Hello,

We sell garden tools through garden centres and florists' wholesalers, and we need small one-handed pruning shears for flowers, herbs and thin live twigs. Our customers cut all day and carry the tool in an apron pocket. Their full-size shears are too heavy for this, and scissors don't last.

The shears must cut live stems up to 8 mm thick cleanly, without crushing the part that stays on the plant. Shut, they should be no more than 170 mm long, 95 mm wide and 25 mm thick, and weigh no more than 110 g. They must open by themselves after each cut. Closing them empty should take no more than 12 N at the middle of the grip. A strong user will squeeze with 300 N there on a stem that is too hard, and nothing may bend for good. The hand must keep its place when the glove is wet.

They must lock shut for the pocket, and a squeeze or knock in there must not unlock them. They work in rain, soil and sap, and the user wipes and oils them at the end of the day. We want 100,000 cuts from a pair. The user must be able to adjust the jaws and change a worn blade with ordinary spanners and a screwdriver.

We plan on 100,000 pairs a year. This is a middle-priced product, so cost matters, but the shears must be worth resharpening.

The maker will be an ordinary hand-tool factory. It has or can buy in forging, machining, moulding, presswork, casting, wire forming, heat treatment, grinding, welding, plating and painting, and it buys standard fasteners from stock.

Regards

The designer's answer:

**What the hand and the stem ask for**

The hard case is 300 N at mid-grip, which I place 75 mm from the pivot. That is 300 × 75 = 22.5 N m on each lever. A stem 15 mm from the pivot then sees 1,500 N, and the pivot carries 1,500 + 300 = 1,800 N. For ordinary cutting I assume 10 N per mm² of live wood, still to be tested. An 8 mm stem then needs about 500 N, or 167 N from the hand with the stem 25 mm out. That is a firm squeeze, so I can't give away any leverage. The pivot goes 44 mm behind the jaw tip and 108 mm ahead of the tail end, latch included, 152 mm in all.

An anvil jaw is simple and forgives a loose pivot, but it presses the stem against a flat and bruises the part that stays on the plant. I choose a bypass pair: a curved blade sweeps past a hollow hook that cradles the stem.

**Steel in front, something lighter behind**

Levers made in one piece from steel would be the strongest. The two grips are each about 85 mm long and 9 by 9.5 mm with rounded corners, some 11.6 cm³ together. In steel that is 91 g, in aluminium 31 g. The finished tool comes to 97 g with aluminium, so steel grips would make it about 157 g, and zinc castings about 143 g. Both break the 110 g limit. Glass-filled nylon is light enough, but the tang levers against its seat with about 960 N (300 × 61 = 18.3 N m about the seat's front end, over 19 mm) on a wall only 2.8 mm deep, and wet nylon would creep there and let the blade work loose.

So each lever is a hardened plate screwed into an aluminium casting. The tang is 8 mm wide and 2.8 mm thick. Its weakest section is at the first screw hole, 20 mm along the grip from the pivot, where 4.3 mm is missing from the width. If the tang carries everything there, 300 × 55 = 16.5 N m on 25 mm³ gives 660 MPa. Steel hardened to 40 HRC or more yields above about 1,000 MPa and takes that, soft plate would not. Behind the recess the casting is about 10 by 9.4 mm and sees 300 × 30 = 9 N m, about 70 MPa, against some 160 MPa yield for A380.

Two M4 screws at 11 mm pitch hold each tang, so the blade can be changed. The recess is 8.15 mm wide before painting, and the powder coat takes up most of the play. The holes are 4.3 mm in the tang and 4.5 mm in the casting, so the recess walls take the load before the screws do. Each locknut sits in a hexagon pocket and needs no second spanner. The screw has to pass right through the nut's nylon ring, so it ends 7.2 mm from the shear plane. A boss 5.7 mm high would leave it 1.5 mm proud, just where the forefinger lies ahead of the horn, and it could scratch a hand that cuts all day. The bosses therefore rise to 7.5 mm, level with the bolt head, which takes about 0.5 g and adds nothing to the overall thickness.

**Keeping two edges in touch**

The blade is O1 tool steel, hardened to about 57 HRC. A single 23° bevel would reach full thickness 6.6 mm behind the edge and wedge the stem. I grind a 12° bevel first and hone only the last 1.9 mm at 23°, so full thickness comes 11.3 mm back. The hook is C45, with its counter edge ground at 60°.

Two flat plates would gape at the first trace of sap. The hook's inner face is therefore ground 0.05 mm hollow, with the deepest point 8 mm ahead of the pivot. The slope behind that point, 0.05 in 14 mm, would carry the tip across by 0.17 mm, so the tightened pivot springs the edges together where they cross.

The pivot bolt has a 6.7 mm shoulder in a 6.8 mm blade bore. Two flats key it to the hook, so the swinging blade can't unwind the nut. The flats lie along the cutting load and the round sides bear it: 1,800 N on 6.0 × 2.0 mm is 150 MPa, and even mild steel yields only at about 235 MPa. The shoulder stops 0.8 mm inside the hook, so the M6 locknut always clamps the plates and never the shoulder. A 14 mm washer under the small head steadies the blade when a stem tries to wedge the plates apart.

**Opening, and not opening too far**

A torsion spring round the pivot would be tidy. The same closing moment, 0.6 N m, needs wire of about 1.8 mm and over four turns. Wound round the nut, it would keep the spanner off; set under the nut, it adds some 9 mm to a pivot stack already 20.5 mm thick. That breaks the 25 mm limit. A compression coil between the grips, 42 mm from the pivot, adds nothing. With 0.75 mm wire, 9.5 mm outside diameter, 11 active turns and 47 mm free length, its rate is about 0.43 N/mm. Latched at 14 mm it pushes with 33 × 0.43 = 14 N, which the hand feels as 14 × 42/75 = 8 N.

Left alone, the coil would drive the jaws to about 48°, go slack and could then drop off its pegs. A heel on the palm handle meets the back of the hook at 34°. There the coil is 38 mm long and still presses with 4 N.

Two cast lugs 25 mm from the pivot end the closing stroke. An empty 300 N squeeze puts 900 N on them, or 90 MPa on the 10 mm² left flat between their rounded edges.

**Locked in a pocket**

A catch near the pivot, say 20 mm out, would hold 30 N of spring load. At the tails it is 14 × 42/100 = 6 N, so a small nylon latch will do. It turns on a rivet in the horn handle's tail and hooks into a notch in the other tail. The tooth is undercut, so the spring pulls it in. The notch also clears the latch all the way to the lugs, 1.3° past the latched position, so a squeeze doesn't push it out. A wave washer compressed by 0.3 mm at 200 N/mm presses with 60 N, and its friction keeps the latch where the finger leaves it.

For the wet glove, a horn on the finger side stands between the forefinger and the other three, and a ridge on the palm handle stops the thumb.

**Making 100,000 pairs**

The handles are die cast, tumbled and powder coated. This volume pays for the dies, and one shot forms the horn, lugs, spring posts, pockets and recess. It asks for one flat parting on the shear plane, draft on every pocket, and posts that lie in the parting. Both plates are blanked from strip, hardened, then ground where they rub and cut. The holes are made while the steel is soft. The blade is blackened and oiled, the hook nickel plated. The bolt and rivet are cold headed, the front washer is blanked, the spring coiled and the latch moulded. Screws, nuts, rear washer and wave washer are bought.

**Assembly**

The latch slides over the horn handle's tongue, the wave washer goes in behind, and the rivet is set. Nuts, hook and two screws complete that lever; nuts, blade and two screws make the other. The levers are laid together with the jaws open, then come the front washer, bolt, rear washer and locknut. The nut is run down until the joint binds and eased until it swings. The spring is squeezed in last.

**Check against the brief**

- Size: met, 152 × 85 × 20.5 mm against 170 × 95 × 25 mm.
- Mass: met, 97 g.
- 8 mm stems: met at nominal sizes only; the open jaws take about 8.8 mm at 25 mm from the pivot. If casting scatter stops them at 31°, that falls by 1.3 mm and an 8 mm stem must sit further out. Cutting force and cleanness are to be tested.
- Opens by itself: not shown. The stop is at 34°, with scatter up to about 37°, but at 34° the spring has only 4 N × 38 mm = 0.15 N m left. Friction in a sappy joint has to be measured against that, and if it is higher the spring must be stronger, within the 12 N for closing.
- Closing force: the spring takes 8 N; whether friction in the joint stays under the remaining 4 N is to be tested.
- 300 N squeeze: the plates, bolt and grip bars hold by the sums above. The casting round the recess is to be tested, and I expect its sharp corners to bed in slightly. That would be a permanent set, so this stays open: the pressure there has to be worked out, and the seat made longer if it passes the casting's yield.
- Wet grip: to be tested with gloves.
- Lock: not met as drawn. A squeeze doesn't push the latch out, but it frees the tooth, and then only the washer's friction holds the latch. A knock at that moment could open the blades in the pocket, so the latch needs a click stop that holds it shut even with the tooth free. Its force has to be worked out and tested, and unlocking will take a firmer push.
- 100,000 cuts: to be tested. The spring works over a stress range of about 640 MPa, a long life but not an endless one.
- Rain, soil and sap: to be tested. The blade will rust if it isn't oiled.
- Ordinary tools: met, with 8 and 10 mm spanners and a cross-head screwdriver.
- Resharpening: the blade comes off and can be honed, but how often isn't shown. Each regrind takes some of the overlap at the tip, so I must work out the allowance and deepen the blade if it is too small.
- Cost: not costed.

I accept some weak spots. The opening heel is there for the spring and for freeing a stuck blade, not for a full-strength pull on the handles. With both tangs at their loosest, the blade's overlap at the tip falls from 1.3 to about 0.5 mm. The bosses over the tang screws stand about 2.5 mm above the grip where the forefinger lies; their rims are rounded, but whether they press on the finger over a day's cutting is to be tested. Fully open, the grips span about 97 mm at mid-grip, which is wide for a small hand.

I haven't yet drawn the click stop into the model that follows, and I won't release it for production until it is in.

design.py (build123d, millimetres) builds the pieces and their assembly, and ends with product, the parts list, where each made piece names the folder of its shop programs. Its other words: bodies: what moves as one, the first standing still; joins: how the copies of a body hold; joints: a tree, each at 0 in the pose drawn; after: joints that move first; holds_by: the pair that keeps a setting, or hand, or load; flexible: thin and springy; stops: copies that meet at the end of a range; springs: their two ends; order: each copy with the way it comes from, and how far; show: about six seconds of the product at work; stands: false if it is held, hung or bolted down; set: formed after fitting; yearly: how many are made in a year; spec: the ratings, loads, sizes and flows of such a product.

FILE: design.py
"""Mini bypass pruner, shut and latched. The pivot is the z axis, the blades shear in z = 0 and the handles run along +x.

Each lever is drawn with its grip toward +y and its plate above z = 0; the hook's lever is turned over in the assembly.
"""
from math import radians, tan

from build123d import *


# Tangs, the same on both levers
TANG = Location((19.7, 8.3), 14.5)  # first screw, and the tang's slant
TANG_W, TANG_END, SCREW_PITCH = 8, 13, 11
THROAT_R, NECK_R = 6, 15  # blends into the tang's inner and outer edge; the throat is eased for strength
SCREW_HOLE, CORED_HOLE = 4.3, 4.5  # in the tang and in the handle: the recess walls take the load first

# Blade
BLADE_T, BORE = 2.8, 6.8  # as ground
EDGE_CENTRE, EDGE_R = (-17.5, -21), 32.5
HEEL_ANGLE, TIP_ANGLE = 63.5, 138.8  # ends of the edge, seen from its centre
HEEL_STEP = 0.4  # the rim that is ground away ahead of the heel
BEVEL_W, PLUNGE_R = 12, 1.5  # the bevel runs out at the heel in the wheel's corner radius
BEVEL_ANGLE, BEVEL_LAND, HONE_ANGLE = 12, 0.4, 23
SPINE = [(-22, -2.4, 40), (7.3, -10.7, 8.6)]  # corners: x, y, radius
BLADE_THROAT, BLADE_NECK = -10.7, -16.5  # along the tang

# Hook
HOOK_T = 2.8  # as ground
HOOK_HOLLOW = [(-3.7, 8.9, 5), (-8.3, 2.4, 9), (-9, -3, 5), (-24.5, -9.2, 23)]  # behind the blade
HOOK_BACK = [(-42.7, 1.9, 1.3), (-44.6, -0.2, 1.3), (-23.7, -22.8, 37), (7.6, -5.6, 9)]
HOOK_THROAT, HOOK_NECK = -8.8, -13.5  # along the tang
HOOK_EDGE = [(-11.2, 0.5), (-10.5, -3.9, 4), (-24.5, -9.6, 22.5), (-46, 3.6)]  # the ground counter edge; it runs out at both ends
HOOK_EDGE_ANGLE = 60
SET_X, SET_DEPTH = (-43, -8, 6), 0.05  # its face is hollow from tip to boss: the nut springs the plates together where the edges cross
KEY_PLAY = 0.15  # the plated bolt slides in the shaved and hardened hole; its flats lie along the cutting load, so the round sides bear it

# Handles
HANDLE_HALF, HANDLE_TAPER = 5.4, (0.004, 0.033)  # half the thickness at the pivot, and its fall along x and y
DRAFT, RIM_DRAFT = 3, 1.5
RECESS_PLAY, RECESS_END_PLAY = 0.15, 0.3  # the coat fills the play across, so the tang seats snugly between the drafted walls
FULLNESS = 1.1  # of the rounded edges: 0.71 is an ellipse, more is squarer
BOSS_R, POCKET_AF, POCKET_TURNS = 5, 7.3, (-20, -40)  # pockets for ISO 10511 M4 nuts
BOSS_TOP, POCKET_FLOOR = 7.5, 1.2  # the screw passes right through the nut's nylon ring and ends inside the boss
LUG_X, LUG_L, LUG_T = 25, 6, 4.5
POST_D, POST_L = 7.6, 7
COLLAR_D, COLLAR_L, FLARE_L = 9.2, 0.6, 1.6  # the post flares to a collar that seats the straight spring
PEG_GRIP, PEG_ROOT_L, PEG_TIP_D, PEG_L = 0.2, 1, 6, 5  # the end coil is sprung over the peg's root
STOP_HEEL = [(-4, TANG_W / 2), (-15.2, TANG_W / 2), (-10.2, -2), (-4, -2.8)]  # along and across the tang, behind the blade
STOP_HEEL_T = 4.5
SHELF, SHELF_T = [(96.6, 9), (101.2, 16.6), (98.6, 19.4), (95.5, 14)], 3  # behind the gap in the tail's notch
TONGUE_T = 3
PAD_D, PAD_H = 6.5, 0.2  # a ring round the rivet on the front of the tongue, on which the fork rubs
SHOULDER_GAP, SHOULDER_SLANT = 5.5, 20  # the step from the round grip down to the tongue, which stops the open latch

# Control points of the handles' outlines, anticlockwise: x, y, and the width over which the edge is rounded
NOSE_AND_INSIDE = [(18.6, 14.8, 2.8), (14.3, 15.9, 2.2), (11.9, 13.6, 1.7), (12.8, 9.5, 1.5), (13.7, 5, 1.5), (14.4, 1.9, 1.5),
                   (16.5, 0.2, 1.8), (22, 0.8, 2.5), (28.1, 2.7, 3.2), (37.5, 7.1, 3.7), (45.9, 10.9, 3.8), (57, 15.3, 3.8),
                   (68, 18.7, 3.7), (78, 20.1, 3.6), (85.1, 19, 3.6)]
GRIP_BACK = [(93.7, 24.1, 3.6), (86.1, 27.2, 3.6), (79, 28.1, 3.6), (68, 27, 3.7), (57, 24.7, 3.8)]
HOOKED_TAIL = [(90.9, 16.4, 3.4), (93.6, 11.8, 2.4), (95, 7.1, 1.8), (97.1, 4.6, 1.6), (100, 4.3, 1.5), (101.9, 5.9, 1.2),
               (102.1, 8.2, 0.8), (101.1, 9.6, 0.7), (99.2, 8.4, 0.8), (97.5, 8.6, 0.9), (97.2, 11.8, 1), (98.4, 14.4, 1),
               (99.8, 16.7, 0.8), (100.2, 18.4, 1), (97.6, 20.6, 2.8)]  # the notch clears the latch at SQUEEZE
THUMB_RIDGE = [(47, 21.7, 3.8), (41, 20.5, 3.6), (38, 21.4, 3.1), (35.4, 22.4, 2.6), (33.2, 20.9, 2.6), (30.2, 17.3, 2.8),
               (25, 15.4, 3)]
EYE_TAIL = [(90.7, 16.3, 3.6), (94.8, 12.5, 3.2), (95.1, 7.9, 2.4), (96.4, 5, 1.8), (99.3, 3.6, 1.2), (101, 0.8, 0.5), (102.3, 0.9, 0.5),
            (104, 4.8, 1.5), (105.7, 9.1, 2.4), (103.3, 13.4, 3.3), (99.7, 18.8, 3.6)]  # its nose stops the latch inward
HORN = [(48, 22.3, 3.8), (41.9, 21.3, 3.8), (36.2, 24.2, 3.7), (32.2, 29.4, 3.5), (31.4, 36, 3.3), (32.6, 43.1, 2.9),
        (34.9, 49.3, 2.3), (37.3, 53.9, 1.9), (37.1, 56.6, 1.8), (34.7, 57.9, 1.8), (32.3, 56.2, 1.9), (28.3, 50.7, 2.3),
        (25, 42.6, 2.9), (23.6, 34, 3.3), (25.1, 28.2, 3.5), (27.4, 22.5, 3.5), (26.4, 18.2, 3.3), (23, 15.9, 3)]

# Latch, outlined like the handles. Its tooth is undercut, so the spring's pull keeps it in.
LATCH = [(94.6, -8.2, 0.8), (95.9, -11.5, 0.8), (99.3, -12.9, 0.8), (103.2, -11.9, 0.9), (106.5, -8.5, 1), (107.8, -2.1, 1.1),
         (107.3, 4.6, 1.1), (105.6, 10.5, 1), (103.1, 14.8, 0.7), (102.4, 16.6, 0.5), (101.1, 16, 0.5), (99.9, 13.4, 0.5),
         (98.1, 10.9, 0.5), (97.9, 9.3, 0.5), (99.2, 8.5, 0.5), (101, 9.5, 0.5), (102.3, 9.5, 0.5), (102.2, 7, 0.7),
         (102.6, 2.7, 0.8), (101, -0.9, 0.8), (98.7, -3.6, 0.8), (95.8, -5.2, 0.8)]
FINGER_RIB = [(106.6, 4, 0.4), (107.2, 9, 0.5), (105.7, 13, 0.5), (103.7, 16.2, 0.4), (102.4, 15.9, 0.3), (101.5, 14, 0.3),
              (104.5, 5, 0.3)]
LATCH_T, RIB_T = 8.5, 5
REBATE = Location((101, 12.6, 1.2), 59)  # in the back of the head: the shelf passes under it at SQUEEZE
FORK_DEPTH, FORK_SLANT = 6.8, 40  # from the rivet to the slot's floor, which meets the tongue's nose
FORK_REACH, FORK_DRAFT = 25, 0.5
WAVE_D, WAVE_T, WAVE_GAP, WAVE_FREE = 8, 0.3, 0.7, 1  # a wave washer between tongue and rear cheek keeps the latch where it is put

# Rivet: its tail is rolled to a fixed height, and keeps the fork's cheeks from spreading
RIVET_AT = (99.3, -8.2)
RIVET_HEAD_D, RIVET_HEAD_H, RIVET_DOME_D, RIVET_RIM = 6.5, 1.3, 5.5, 0.5
RIVET_D, RIVET_HOLE, CLINCH_D, CLINCH_H = 3, 3.2, 4.8, 0.6
RIVET_BORE, RIVET_FLOOR = 2, 1 - LATCH_T  # the hollow in its tail

# Pivot: flats key the bolt to the hook, and the locknut sets the blades' contact
HEAD_AF, HEAD_H, HEAD_CHAMFER, HEAD_TURN = 8, 3.5, 45, 84  # takes an 8 mm spanner
WASHER_D, WASHER_T = 14, 1.2
WASHER_HOLE = BORE + 0.2
SHANK_D, SHANK_END = BORE - 0.1, 0.8 - HOOK_T  # the shoulder ends well inside the hook, clear of the rear washer
KEY_FLATS, FLATS_FROM = 6, 0.5  # the flats begin inside the blade, so their step stays clear of the hook
RELIEF_D, RELIEF_FROM, RELIEF_TO = 4.7, -3.2, -5  # the thread runs out into this groove, so the nut has travel left
THREAD_D, THREAD_PITCH, BOLT_END = 6, 1, -13  # M6
THREAD_BLANK = THREAD_D - 0.65 * THREAD_PITCH
REAR_WASHER_T = 1.6  # ISO 7089 M6

# Tang screws: JIS B 1111 M4 x 10, pan head
SCREW_D, SCREW_THREAD, SCREW_L, PAN_D, PAN_H = 4, 0.7, 10, 7, 2.6

# Spring
SPRING_X, SPRING_L, WIRE_D, ACTIVE_COILS = 42, 14, 0.75, 11
SPRING_D = 9.5
SPRING_BORE = SPRING_D - 2 * WIRE_D
SPRING_FREE = 47  # it still presses with 4 N at OPEN, so it stays on its pegs

# Travel from the latched pose, in degrees
OPEN, LATCH_IN, LATCH_SWING = 34, 3, 75
RELEASE = 0.5  # the squeeze that frees the tooth
SQUEEZE = 1.3  # the bare lugs meet: room for the latch's release, their coat and the castings' scatter

SCREWS = [TANG * Pos(k * SCREW_PITCH, 0) for k in range(2)]
POCKETS = [screw * Pos(Z=-POCKET_FLOOR) * Rot(Z=turn) * Rot(X=180) for screw, turn in zip(SCREWS, POCKET_TURNS)]
UP, DOWN = (Align.CENTER, Align.CENTER, Align.MIN), (Align.CENTER, Align.CENTER, Align.MAX)


def on_tang(along, across):
    return tuple((TANG * Pos(along, across)).position)[:2]


TANG_TIP = [on_tang(TANG_END, -TANG_W / 2), on_tang(TANG_END + TANG_W / 2, 0), on_tang(TANG_END, TANG_W / 2)]


def blade_blank():
    corners = [*SPINE, (*on_tang(BLADE_THROAT, -TANG_W / 2), THROAT_R)]
    with BuildSketch() as blank:
        with BuildLine():
            rim = CenterArc(EDGE_CENTRE, EDGE_R + HEEL_STEP, HEEL_ANGLE - 0.5, TIP_ANGLE - HEEL_ANGLE + 0.5)
            FilletPolyline(rim @ 1, *[c[:2] for c in corners], TANG_TIP[0], radius=[c[2] for c in corners])
            ThreePointArc(*TANG_TIP)
            FilletPolyline(TANG_TIP[-1], on_tang(BLADE_NECK, TANG_W / 2), rim @ 0, radius=NECK_R)
        make_face()
        fillet(blank.vertices().sort_by(Axis.X)[0], 0.2)
    return blank.sketch


def bevel(land, angle):
    """What the wheel takes off the blade, from the heel to past the tip."""
    rise, plunge = tan(radians(angle)), Plane(Location(EDGE_CENTRE, HEEL_ANGLE) * Pos(EDGE_R, 0, land) * Rot(X=90))
    with BuildPart() as swath:
        with BuildSketch(plunge):
            Polygon((2, -2 * rise), (2, BEVEL_W), (-BEVEL_W, BEVEL_W), (-BEVEL_W, BEVEL_W * rise), align=None)
        revolve(axis=Axis(EDGE_CENTRE, (0, 0, 1)), revolution_arc=90)
        fillet(swath.faces().filter_by(plunge).sort_by_distance(plunge.origin)[0].edges().sort_by(Axis.Z)[0], PLUNGE_R)
    return swath.part


def make_blade():
    with BuildPart() as blade:
        extrude(blade_blank(), BLADE_T, dir=(0, 0, 1))
        add([bevel(BEVEL_LAND, BEVEL_ANGLE), bevel(0, HONE_ANGLE)], mode=Mode.SUBTRACT)
        Hole(BORE / 2)
        with Locations(*SCREWS):
            Hole(SCREW_HOLE / 2)
    return blade.part


def hook_blank():
    corners = [(*on_tang(HOOK_NECK, TANG_W / 2), NECK_R), *HOOK_HOLLOW, *HOOK_BACK, (*on_tang(HOOK_THROAT, -TANG_W / 2), THROAT_R)]
    with BuildSketch() as blank:
        with BuildLine():
            FilletPolyline(TANG_TIP[-1], *[c[:2] for c in corners], TANG_TIP[0], radius=[c[2] for c in corners])
            ThreePointArc(*TANG_TIP)
        make_face()
    return blank.sketch


def keyed_hole(stock=0):
    with BuildSketch() as hole:
        Circle((SHANK_D + KEY_PLAY) / 2 - stock)
        Rectangle(2 * BORE, KEY_FLATS + KEY_PLAY - 2 * stock, rotation=HEAD_TURN, mode=Mode.INTERSECT)
    return hole.sketch


def counter_edge():
    with BuildLine() as edge:
        FilletPolyline(*[c[:2] for c in HOOK_EDGE], radius=[c[2] for c in HOOK_EDGE[1:-1]])
    return edge.wire()


def make_hook():
    with BuildPart() as hook:
        extrude(hook_blank(), HOOK_T, dir=(0, 0, 1))
        extrude(keyed_hole(), HOOK_T, mode=Mode.SUBTRACT)
        edge, lean = counter_edge(), 1 / tan(radians(HOOK_EDGE_ANGLE))
        with BuildSketch(Plane(edge @ 0, x_dir=(edge % 0).rotate(Axis.Z, 90), z_dir=edge % 0)):
            Polygon(*[(z * lean, z) for z in (-1, HOOK_T + 1)], (-1, HOOK_T + 1), (-1, -1), align=None)
        sweep(path=edge, mode=Mode.SUBTRACT)
        with BuildSketch(Plane.XZ):
            Polygon(*zip(SET_X, (0, SET_DEPTH, 0)), (SET_X[1], -1), align=None)
        extrude(amount=20, both=True, mode=Mode.SUBTRACT)
        with Locations(*SCREWS):
            Hole(SCREW_HOLE / 2)
    return hook.part


def spans(poles):
    """The closed cubic spline with these control points, as Bezier spans."""
    return [[(a + b * 4 + c) / 6, (b * 2 + c) / 3, (b + c * 2) / 3, (b + c * 4 + d) / 6]
            for a, b, c, d in zip(*(poles[k:] + poles[:k] for k in range(4)))]


def rounded_body(outline, half, taper=(0, 0)):
    """A body that is widest along its outline, on the parting at z = 0, and rounds over to a flat crest on each side."""
    rim = [Vector(x, y) for x, y, _ in outline]
    inward = [(after - before).rotate(Axis.Z, 90).normalized() for before, after in zip(rim[-1:] + rim, rim[1:] + rim[:1])]
    shoulder = [p + way * half * tan(radians(RIM_DRAFT)) for p, way in zip(rim, inward)]
    crest = [p + way * row[2] for p, way, row in zip(rim, inward, outline)]
    faces = []
    for side in 1, -1:
        raised = [[Vector(p.X, p.Y, side * (half - taper[0] * p.X - taper[1] * p.Y)) for p in row] for row in (shoulder, crest)]
        faces += [Face.make_bezier_surface(net, [[1] * 4, [FULLNESS] * 4, [1] * 4]) for net in zip(spans(rim), *map(spans, raised))]
        faces.append(Face(Wire([Edge.make_bezier(*span) for span in spans(raised[1])])))
    return Solid(Shell(faces))


def handle(outline):
    """What both castings share: the grip, stop lug, spring post, nut pockets and tang recess."""
    with BuildPart() as casting:
        add(rounded_body(outline, HANDLE_HALF, HANDLE_TAPER))
        with BuildPart(Plane.XY.rotated((0, 0, SQUEEZE / 2))) as lug:
            with Locations((LUG_X, 0)):
                Box(LUG_L, LUG_L, LUG_T, align=(Align.CENTER, Align.MIN, Align.CENTER))
            fillet(lug.edges(), 1)
        with BuildSketch(Plane((SPRING_X, SPRING_L / 2, 0), x_dir=(0, 0, 1), z_dir=(-1, 0, 0))) as post:
            root = (SPRING_BORE + PEG_GRIP) / 2
            Polygon((0, -PEG_L), (PEG_TIP_D / 2, -PEG_L), (root, -PEG_ROOT_L), (root, 0), (COLLAR_D / 2, 0), (COLLAR_D / 2, COLLAR_L),
                    (POST_D / 2, FLARE_L), (POST_D / 2, POST_L), (0, POST_L), align=None)
            fillet(post.vertices().group_by(Axis.Y)[0].sort_by(Axis.X)[-1], 1)
        revolve(axis=Axis((SPRING_X, 0, 0), (0, 1, 0)))
        with BuildPart(*POCKETS) as bosses:
            Cone(BOSS_R + 0.2, BOSS_R, BOSS_TOP - POCKET_FLOOR, align=UP)
            fillet(bosses.edges().group_by(Axis.Z)[0], 0.5)
        with BuildSketch(*POCKETS) as pocket:
            RegularPolygon(POCKET_AF / 2, 6, major_radius=False)
            fillet(pocket.vertices(), 0.5)
        extrude(amount=BOSS_TOP, taper=-DRAFT, mode=Mode.SUBTRACT)
        with BuildSketch(TANG):
            SlotCenterPoint((0, 0), (TANG_END + RECESS_END_PLAY, 0), TANG_W + RECESS_PLAY)
        extrude(amount=BOSS_TOP, taper=-DRAFT, mode=Mode.SUBTRACT)
        with Locations(*SCREWS):
            Hole(CORED_HOLE / 2)
    return casting.part


def make_palm_handle():
    with BuildSketch() as heel:  # its end is shaped to the back of the hook, which it meets at OPEN
        Polygon(*[on_tang(*corner) for corner in STOP_HEEL], align=None)
        add(Rot(Z=-OPEN) * hook_blank().mirror(Plane.XZ), mode=Mode.SUBTRACT)
        fillet(heel.vertices().sort_by(Axis.X)[0], 0.3)
    with BuildPart() as palm:
        add(handle(NOSE_AND_INSIDE + HOOKED_TAIL + GRIP_BACK + THUMB_RIDGE))
        extrude(heel.sketch, STOP_HEEL_T, dir=(0, 0, -1), taper=RIM_DRAFT)
        with BuildSketch() as shelf:
            Polygon(*SHELF, align=None)
            fillet(shelf.vertices(), 0.6)
        extrude(amount=-SHELF_T, taper=DRAFT)
    return palm.part


def make_horn_handle():
    eye = Location((RIVET_AT[0], -RIVET_AT[1]), SHOULDER_SLANT)
    with BuildPart() as horn:
        add(handle(NOSE_AND_INSIDE + EYE_TAIL + GRIP_BACK + HORN))
        with BuildSketch(eye * Pos(Z=TONGUE_T / 2), eye * Pos(Z=-TONGUE_T / 2) * Rot(Y=180)):  # both faces of the tongue
            with Locations((0, SHOULDER_GAP)):
                Rectangle(20, 15, align=(Align.CENTER, Align.MAX))
        extrude(amount=HANDLE_HALF, taper=-DRAFT, mode=Mode.SUBTRACT)
        with Locations(eye):
            Cylinder(PAD_D / 2, TONGUE_T / 2 + PAD_H, align=DOWN)
            Hole(RIVET_HOLE / 2)
    return horn.part


def fork_slot():
    with BuildPart() as slot:
        with BuildSketch(Plane((*RIVET_AT, 0), x_dir=(0, 0, 1), z_dir=(1, 0, 0))):
            front, rear, flare = TONGUE_T / 2 + PAD_H, TONGUE_T / 2 + WAVE_GAP, FORK_REACH * tan(radians(FORK_DRAFT))
            Polygon((flare - rear, -FORK_REACH), (front - flare, -FORK_REACH), (front + flare, FORK_REACH), (-rear - flare, FORK_REACH), align=None)
        extrude(amount=12, both=True)
        split(bisect_by=Plane(Location(RIVET_AT, FORK_SLANT) * Rot(Y=90)).offset(FORK_DEPTH), keep=Keep.BOTTOM)
    return slot.part


def rebate():
    with BuildPart() as room:
        with BuildSketch(REBATE * Rot(Y=180)):
            Rectangle(12, 4, align=(Align.CENTER, Align.MIN))
        extrude(amount=LATCH_T, taper=-DRAFT)
    return room.part


def make_latch():
    with BuildPart() as latch:
        add(rounded_body(LATCH, LATCH_T / 2))
        add(rounded_body(FINGER_RIB, RIB_T / 2))
        add([fork_slot(), rebate()], mode=Mode.SUBTRACT)
        with Locations(RIVET_AT):
            Hole(RIVET_HOLE / 2)
    return latch.part


def make_rivet():
    with BuildPart() as rivet:
        with BuildSketch(Plane.XZ):
            with BuildLine():
                dome = TangentArc((0, RIVET_HEAD_H), (RIVET_DOME_D / 2, RIVET_RIM), tangent=(1, 0))
                shank = Polyline(dome @ 1, (RIVET_HEAD_D / 2, RIVET_RIM), (RIVET_HEAD_D / 2, 0), (RIVET_D / 2, 0), (RIVET_D / 2, -LATCH_T),
                                 (CLINCH_D / 2, -LATCH_T))
                FilletPolyline(shank @ 1, (CLINCH_D / 2, -LATCH_T - CLINCH_H), (RIVET_BORE / 2, -LATCH_T - CLINCH_H),
                               (RIVET_BORE / 2, RIVET_FLOOR), (0, RIVET_FLOOR), radius=0.5)  # the rolled tail
                Line((0, RIVET_FLOOR), dome @ 0)
            make_face()
        revolve(axis=Axis.Z)
    return rivet.part


def hexagon(flats, height, slope):
    """A head or nut on z = 0, its top corners chamfered at that slope."""
    with BuildPart() as prism:
        with BuildSketch():
            RegularPolygon(flats / 2, 6, major_radius=False)
        extrude(amount=height)
        Cone(flats / 2 + height / tan(radians(slope)) - 0.1, flats / 2 - 0.1, height, align=UP, mode=Mode.INTERSECT)
    return prism.part


def make_pivot_bolt():
    seat = BLADE_T + WASHER_T
    with BuildPart() as bolt:
        with BuildSketch(Plane.XZ):
            Polygon((0, BOLT_END), (THREAD_D / 2, BOLT_END), (THREAD_D / 2, RELIEF_TO), (RELIEF_D / 2, RELIEF_TO),
                    (RELIEF_D / 2, RELIEF_FROM), (THREAD_BLANK / 2, RELIEF_FROM), (SHANK_D / 2, SHANK_END), (SHANK_D / 2, seat), (0, seat), align=None)
        revolve(axis=Axis.Z)
        chamfer(bolt.faces().sort_by(Axis.Z)[0].edges(), 0.5)
        with BuildSketch(Plane.XY.offset(FLATS_FROM)):
            Rectangle(2 * BORE, 2 * BORE)
            Rectangle(2 * BORE, KEY_FLATS, mode=Mode.SUBTRACT)
        extrude(amount=RELIEF_FROM - FLATS_FROM, mode=Mode.SUBTRACT)
        with Locations((0, 0, seat)):
            add(hexagon(HEAD_AF, HEAD_H, HEAD_CHAMFER))
    return bolt.part


def ring(outside, hole, thickness):
    with BuildPart() as disc:
        Cylinder(outside / 2, thickness, align=UP)
        Hole(hole / 2)
    return disc.part


def make_front_washer():
    with BuildPart() as disc:
        add(ring(WASHER_D, WASHER_HOLE, WASHER_T))
        fillet(disc.faces().sort_by(Axis.Z)[-1].outer_wire().edges(), 0.4)
    return disc.part


def make_rear_washer():
    return ring(12, 6.4, REAR_WASHER_T)  # ISO 7089 M6

def make_wave_washer():
    with BuildPart() as washer:  # one wave, as fitted
        with BuildSketch(Plane.XZ):
            with BuildLine():
                under = SagittaArc((-WAVE_D / 2, 0), (WAVE_D / 2, 0), WAVE_GAP - WAVE_T)
                over = SagittaArc((-WAVE_D / 2, WAVE_T), (WAVE_D / 2, WAVE_T), WAVE_GAP - WAVE_T)
                for end in 0, 1:
                    Line(under @ end, over @ end)
            make_face()
        extrude(amount=WAVE_D, both=True)
        add(ring(WAVE_D, RIVET_HOLE, WAVE_FREE), mode=Mode.INTERSECT)
    return washer.part

def locknut(thread, flats, hex_height, height):
    with BuildPart() as nut:
        Cylinder(0.47 * flats, height, align=UP)
        fillet(nut.edges().sort_by(Axis.Z)[-1], 0.6)
        add(hexagon(flats, hex_height, 30))
        Hole(thread / 2)
    return nut.part


def make_pivot_nut():
    return locknut(THREAD_D, 10, 5.2, 7)  # ISO 7040 M6


def make_tang_nut():
    return locknut(SCREW_D, 7, 3.2, 5)  # ISO 10511 M4


def make_tang_screw():
    with BuildPart() as screw:
        Cylinder(PAN_D / 2, PAN_H, align=UP)
        fillet(screw.edges().sort_by(Axis.Z)[-1], 1.7)
        Cylinder(SCREW_D / 2, SCREW_L, align=DOWN)
        for plane in Plane.XZ, Plane.YZ:  # cross recess No. 2
            with BuildSketch(plane):
                Polygon((-0.7, 0.4), (0.7, 0.4), (2.1, PAN_H + 0.1), (-2.1, PAN_H + 0.1), align=None)
            extrude(amount=0.45, both=True, mode=Mode.SUBTRACT)
        with Locations((0, 0, PAN_H)):
            Cone(0.3, 1.3, 2, align=DOWN, mode=Mode.SUBTRACT)
    return screw.part


def make_spring():
    return ring(SPRING_D, SPRING_BORE, SPRING_L)


LEVEL = -BOLT_END  # height of the shear plane
FRONT = Pos(Z=LEVEL)
BACK = FRONT * Rot(X=180)

if __name__ == "__main__":
    screw, nut = make_tang_screw(), make_tang_nut()
    assembly = Compound(children=[
        BACK * make_horn_handle(),  # Horn handle-1
        BACK * make_hook(),  # Hook-1
        FRONT * make_palm_handle(),  # Palm handle-1
        FRONT * make_blade(),  # Blade-1
        *[side * place * Pos(Z=t) * screw for side, t in ((BACK, HOOK_T), (FRONT, BLADE_T)) for place in SCREWS],  # Tang screw
        *[side * place * nut for side in (BACK, FRONT) for place in POCKETS],  # Tang nut
        FRONT * Rot(Z=-HEAD_TURN) * make_pivot_bolt(),  # Pivot bolt-1
        FRONT * Pos(Z=BLADE_T) * make_front_washer(),  # Front washer-1
        BACK * Pos(Z=HOOK_T) * make_rear_washer(),  # Rear washer-1
        BACK * Pos(Z=HOOK_T + REAR_WASHER_T) * make_pivot_nut(),  # Pivot nut-1
        FRONT * Pos(SPRING_X, SPRING_L / 2) * Rot(X=90) * make_spring(),  # Spring-1
        FRONT * make_latch(),  # Latch-1
        FRONT * Pos(*RIVET_AT, -TONGUE_T / 2) * Rot(X=180) * make_wave_washer(),  # Wave washer-1
        FRONT * Pos(*RIVET_AT, LATCH_T / 2) * make_rivet(),  # Rivet-1
    ])

product = {
    "name": "Mini bypass pruning shears",
    "yearly": 100000,
    "pieces": {
        "Horn handle": {"folder": "horn_handle", "material": "aluminium A380", "finish": "#085a24 paint"},  # powder coat
        "Palm handle": {"folder": "palm_handle", "material": "aluminium A380", "finish": "#085a24 paint"},  # powder coat
        "Blade": {"folder": "blade", "material": "tool steel O1", "finish": "blackened steel"},
        "Hook": {"folder": "hook", "material": "steel C45", "finish": "#bfc3cb steel"},  # satin nickel plate
        "Pivot bolt": {"folder": "pivot_bolt", "material": "bolt steel 23MnB4", "finish": "zinc steel",
                       "threads": [{"male": True, "d": THREAD_D, "pitch": THREAD_PITCH, "from": [0, 0, RELIEF_TO], "to": [0, 0, BOLT_END]}]},
        "Front washer": {"folder": "front_washer", "material": "steel DC01", "finish": "#a69d6e steel"},  # yellow zinc plate
        "Spring": {"folder": "spring", "material": "spring steel", "finish": "nickel"},
        "Latch": {"folder": "latch", "material": "PA6-GF30", "finish": "black plastic"},
        "Rivet": {"folder": "rivet", "material": "cold-heading steel C10C", "finish": "nickel", "set": True},
        "Tang screw": {"bought": "JIS B1111 M4x10 cross-recess pan head screw", "material": "steel", "finish": "nickel", "grams": 1.4,
                       "threads": [{"male": True, "d": SCREW_D, "pitch": SCREW_THREAD, "from": [0, 0, 0], "to": [0, 0, -SCREW_L]}]},
        "Tang nut": {"bought": "ISO10511 M4"},
        "Pivot nut": {"bought": "ISO7040 M6"},
        "Rear washer": {"bought": "ISO7089 M6"},
        "Wave washer": {"bought": f"wave spring washer {RIVET_HOLE} x {WAVE_D} x {WAVE_T}, free height {WAVE_FREE}, 200 N/mm",
                        "material": "stainless spring steel 301", "finish": "stainless steel", "grams": 0.1, "flexible": True},
    },
    "bodies": {
        "hook lever": ["Horn handle-1", "Hook-1"],
        "blade lever": ["Palm handle-1", "Blade-1", "Tang screw-3", "Tang screw-4", "Tang nut-3", "Tang nut-4"],
        "latch": ["Latch-1", "Rivet-1"],
    },
    "joins": [["Rivet-1", "Latch-1", "stake"]],
    "joints": [
        {"name": "jaws", "type": "hinge", "on": "hook lever", "moves": "blade lever", "at": [0, 0, LEVEL], "axis": [0, 0, 1],
         "range": [-SQUEEZE, OPEN], "after": {"latch": LATCH_SWING}},
        {"name": "latch", "type": "hinge", "on": "hook lever", "moves": "latch", "at": [*RIVET_AT, LEVEL], "axis": [0, 0, -1],
         "range": [-LATCH_IN, LATCH_SWING], "after": {"jaws": OPEN}, "holds_by": ["Wave washer-1", "Latch-1"]},
    ],
    "stops": [
        {"joint": "jaws", "at": -SQUEEZE, "between": ["Palm handle-1", "Horn handle-1"]},
        {"joint": "jaws", "at": OPEN, "between": ["Palm handle-1", "Hook-1"]},
        {"joint": "latch", "at": -LATCH_IN, "between": ["Latch-1", "Horn handle-1"]},
        {"joint": "latch", "at": LATCH_SWING, "between": ["Latch-1", "Horn handle-1"]},
    ],
    "springs": [{"copy": "Spring-1", "from": ["hook lever", [SPRING_X, -SPRING_L / 2, LEVEL]], "to": ["blade lever", [SPRING_X, SPRING_L / 2, LEVEL]]}],
    "order": [
        {"put": ["Horn handle-1"]},
        {"put": ["Latch-1"], "from": [0, 1, 0], "travel": 20},
        {"put": ["Wave washer-1"], "from": [-1, 1, 0], "travel": 10},
        {"put": ["Rivet-1"], "from": [0, 0, 1], "travel": 15},
        {"put": ["Tang nut-1", "Tang nut-2"], "from": [0, 0, 1], "travel": 10},
        {"put": ["Hook-1"], "from": [0, 0, -1], "travel": 15},
        {"put": ["Tang screw-1", "Tang screw-2"], "from": [0, 0, -1], "travel": 15},
        {"group": "blade lever", "steps": [
            {"put": ["Palm handle-1"]},
            {"put": ["Tang nut-3", "Tang nut-4"], "from": [0, 0, -1], "travel": 10},
            {"put": ["Blade-1"], "from": [0, 0, 1], "travel": 15},
            {"put": ["Tang screw-3", "Tang screw-4"], "from": [0, 0, 1], "travel": 15}]},
        {"put": ["@blade lever"], "from": [0, 0, 1], "travel": 25},  # laid on with the jaws and the latch open
        {"put": ["Front washer-1"], "from": [0, 0, 1], "travel": 10},
        {"put": ["Pivot bolt-1"], "from": [0, 0, 1], "travel": 20},
        {"put": ["Rear washer-1"], "from": [0, 0, -1], "travel": 15},
        {"put": ["Pivot nut-1"], "from": [0, 0, -1], "travel": 15},
        {"put": ["Spring-1"], "from": [0, 0, 1], "travel": 15},  # squeezed in between the pegs with the jaws open
    ],
    "show": [
        {"move": {"jaws": -RELEASE}, "seconds": 0.3},
        {"move": {"latch": LATCH_SWING}, "seconds": 0.6},
        {"move": {"jaws": OPEN}, "seconds": 1},
        {"move": {"jaws": -SQUEEZE}, "seconds": 1},
        {"move": {"jaws": OPEN}, "seconds": 1},
        {"move": {"jaws": -RELEASE}, "seconds": 1},
        {"move": {"latch": 0}, "seconds": 0.6},
        {"move": {"jaws": 0}, "seconds": 0.3},
    ],
    "stands": False,
    "spec": {"size": [152, 85, None], "grams": 97, "loads": [{"joint": "jaws", "newtons": 300}]},  # a hand's full squeeze
}
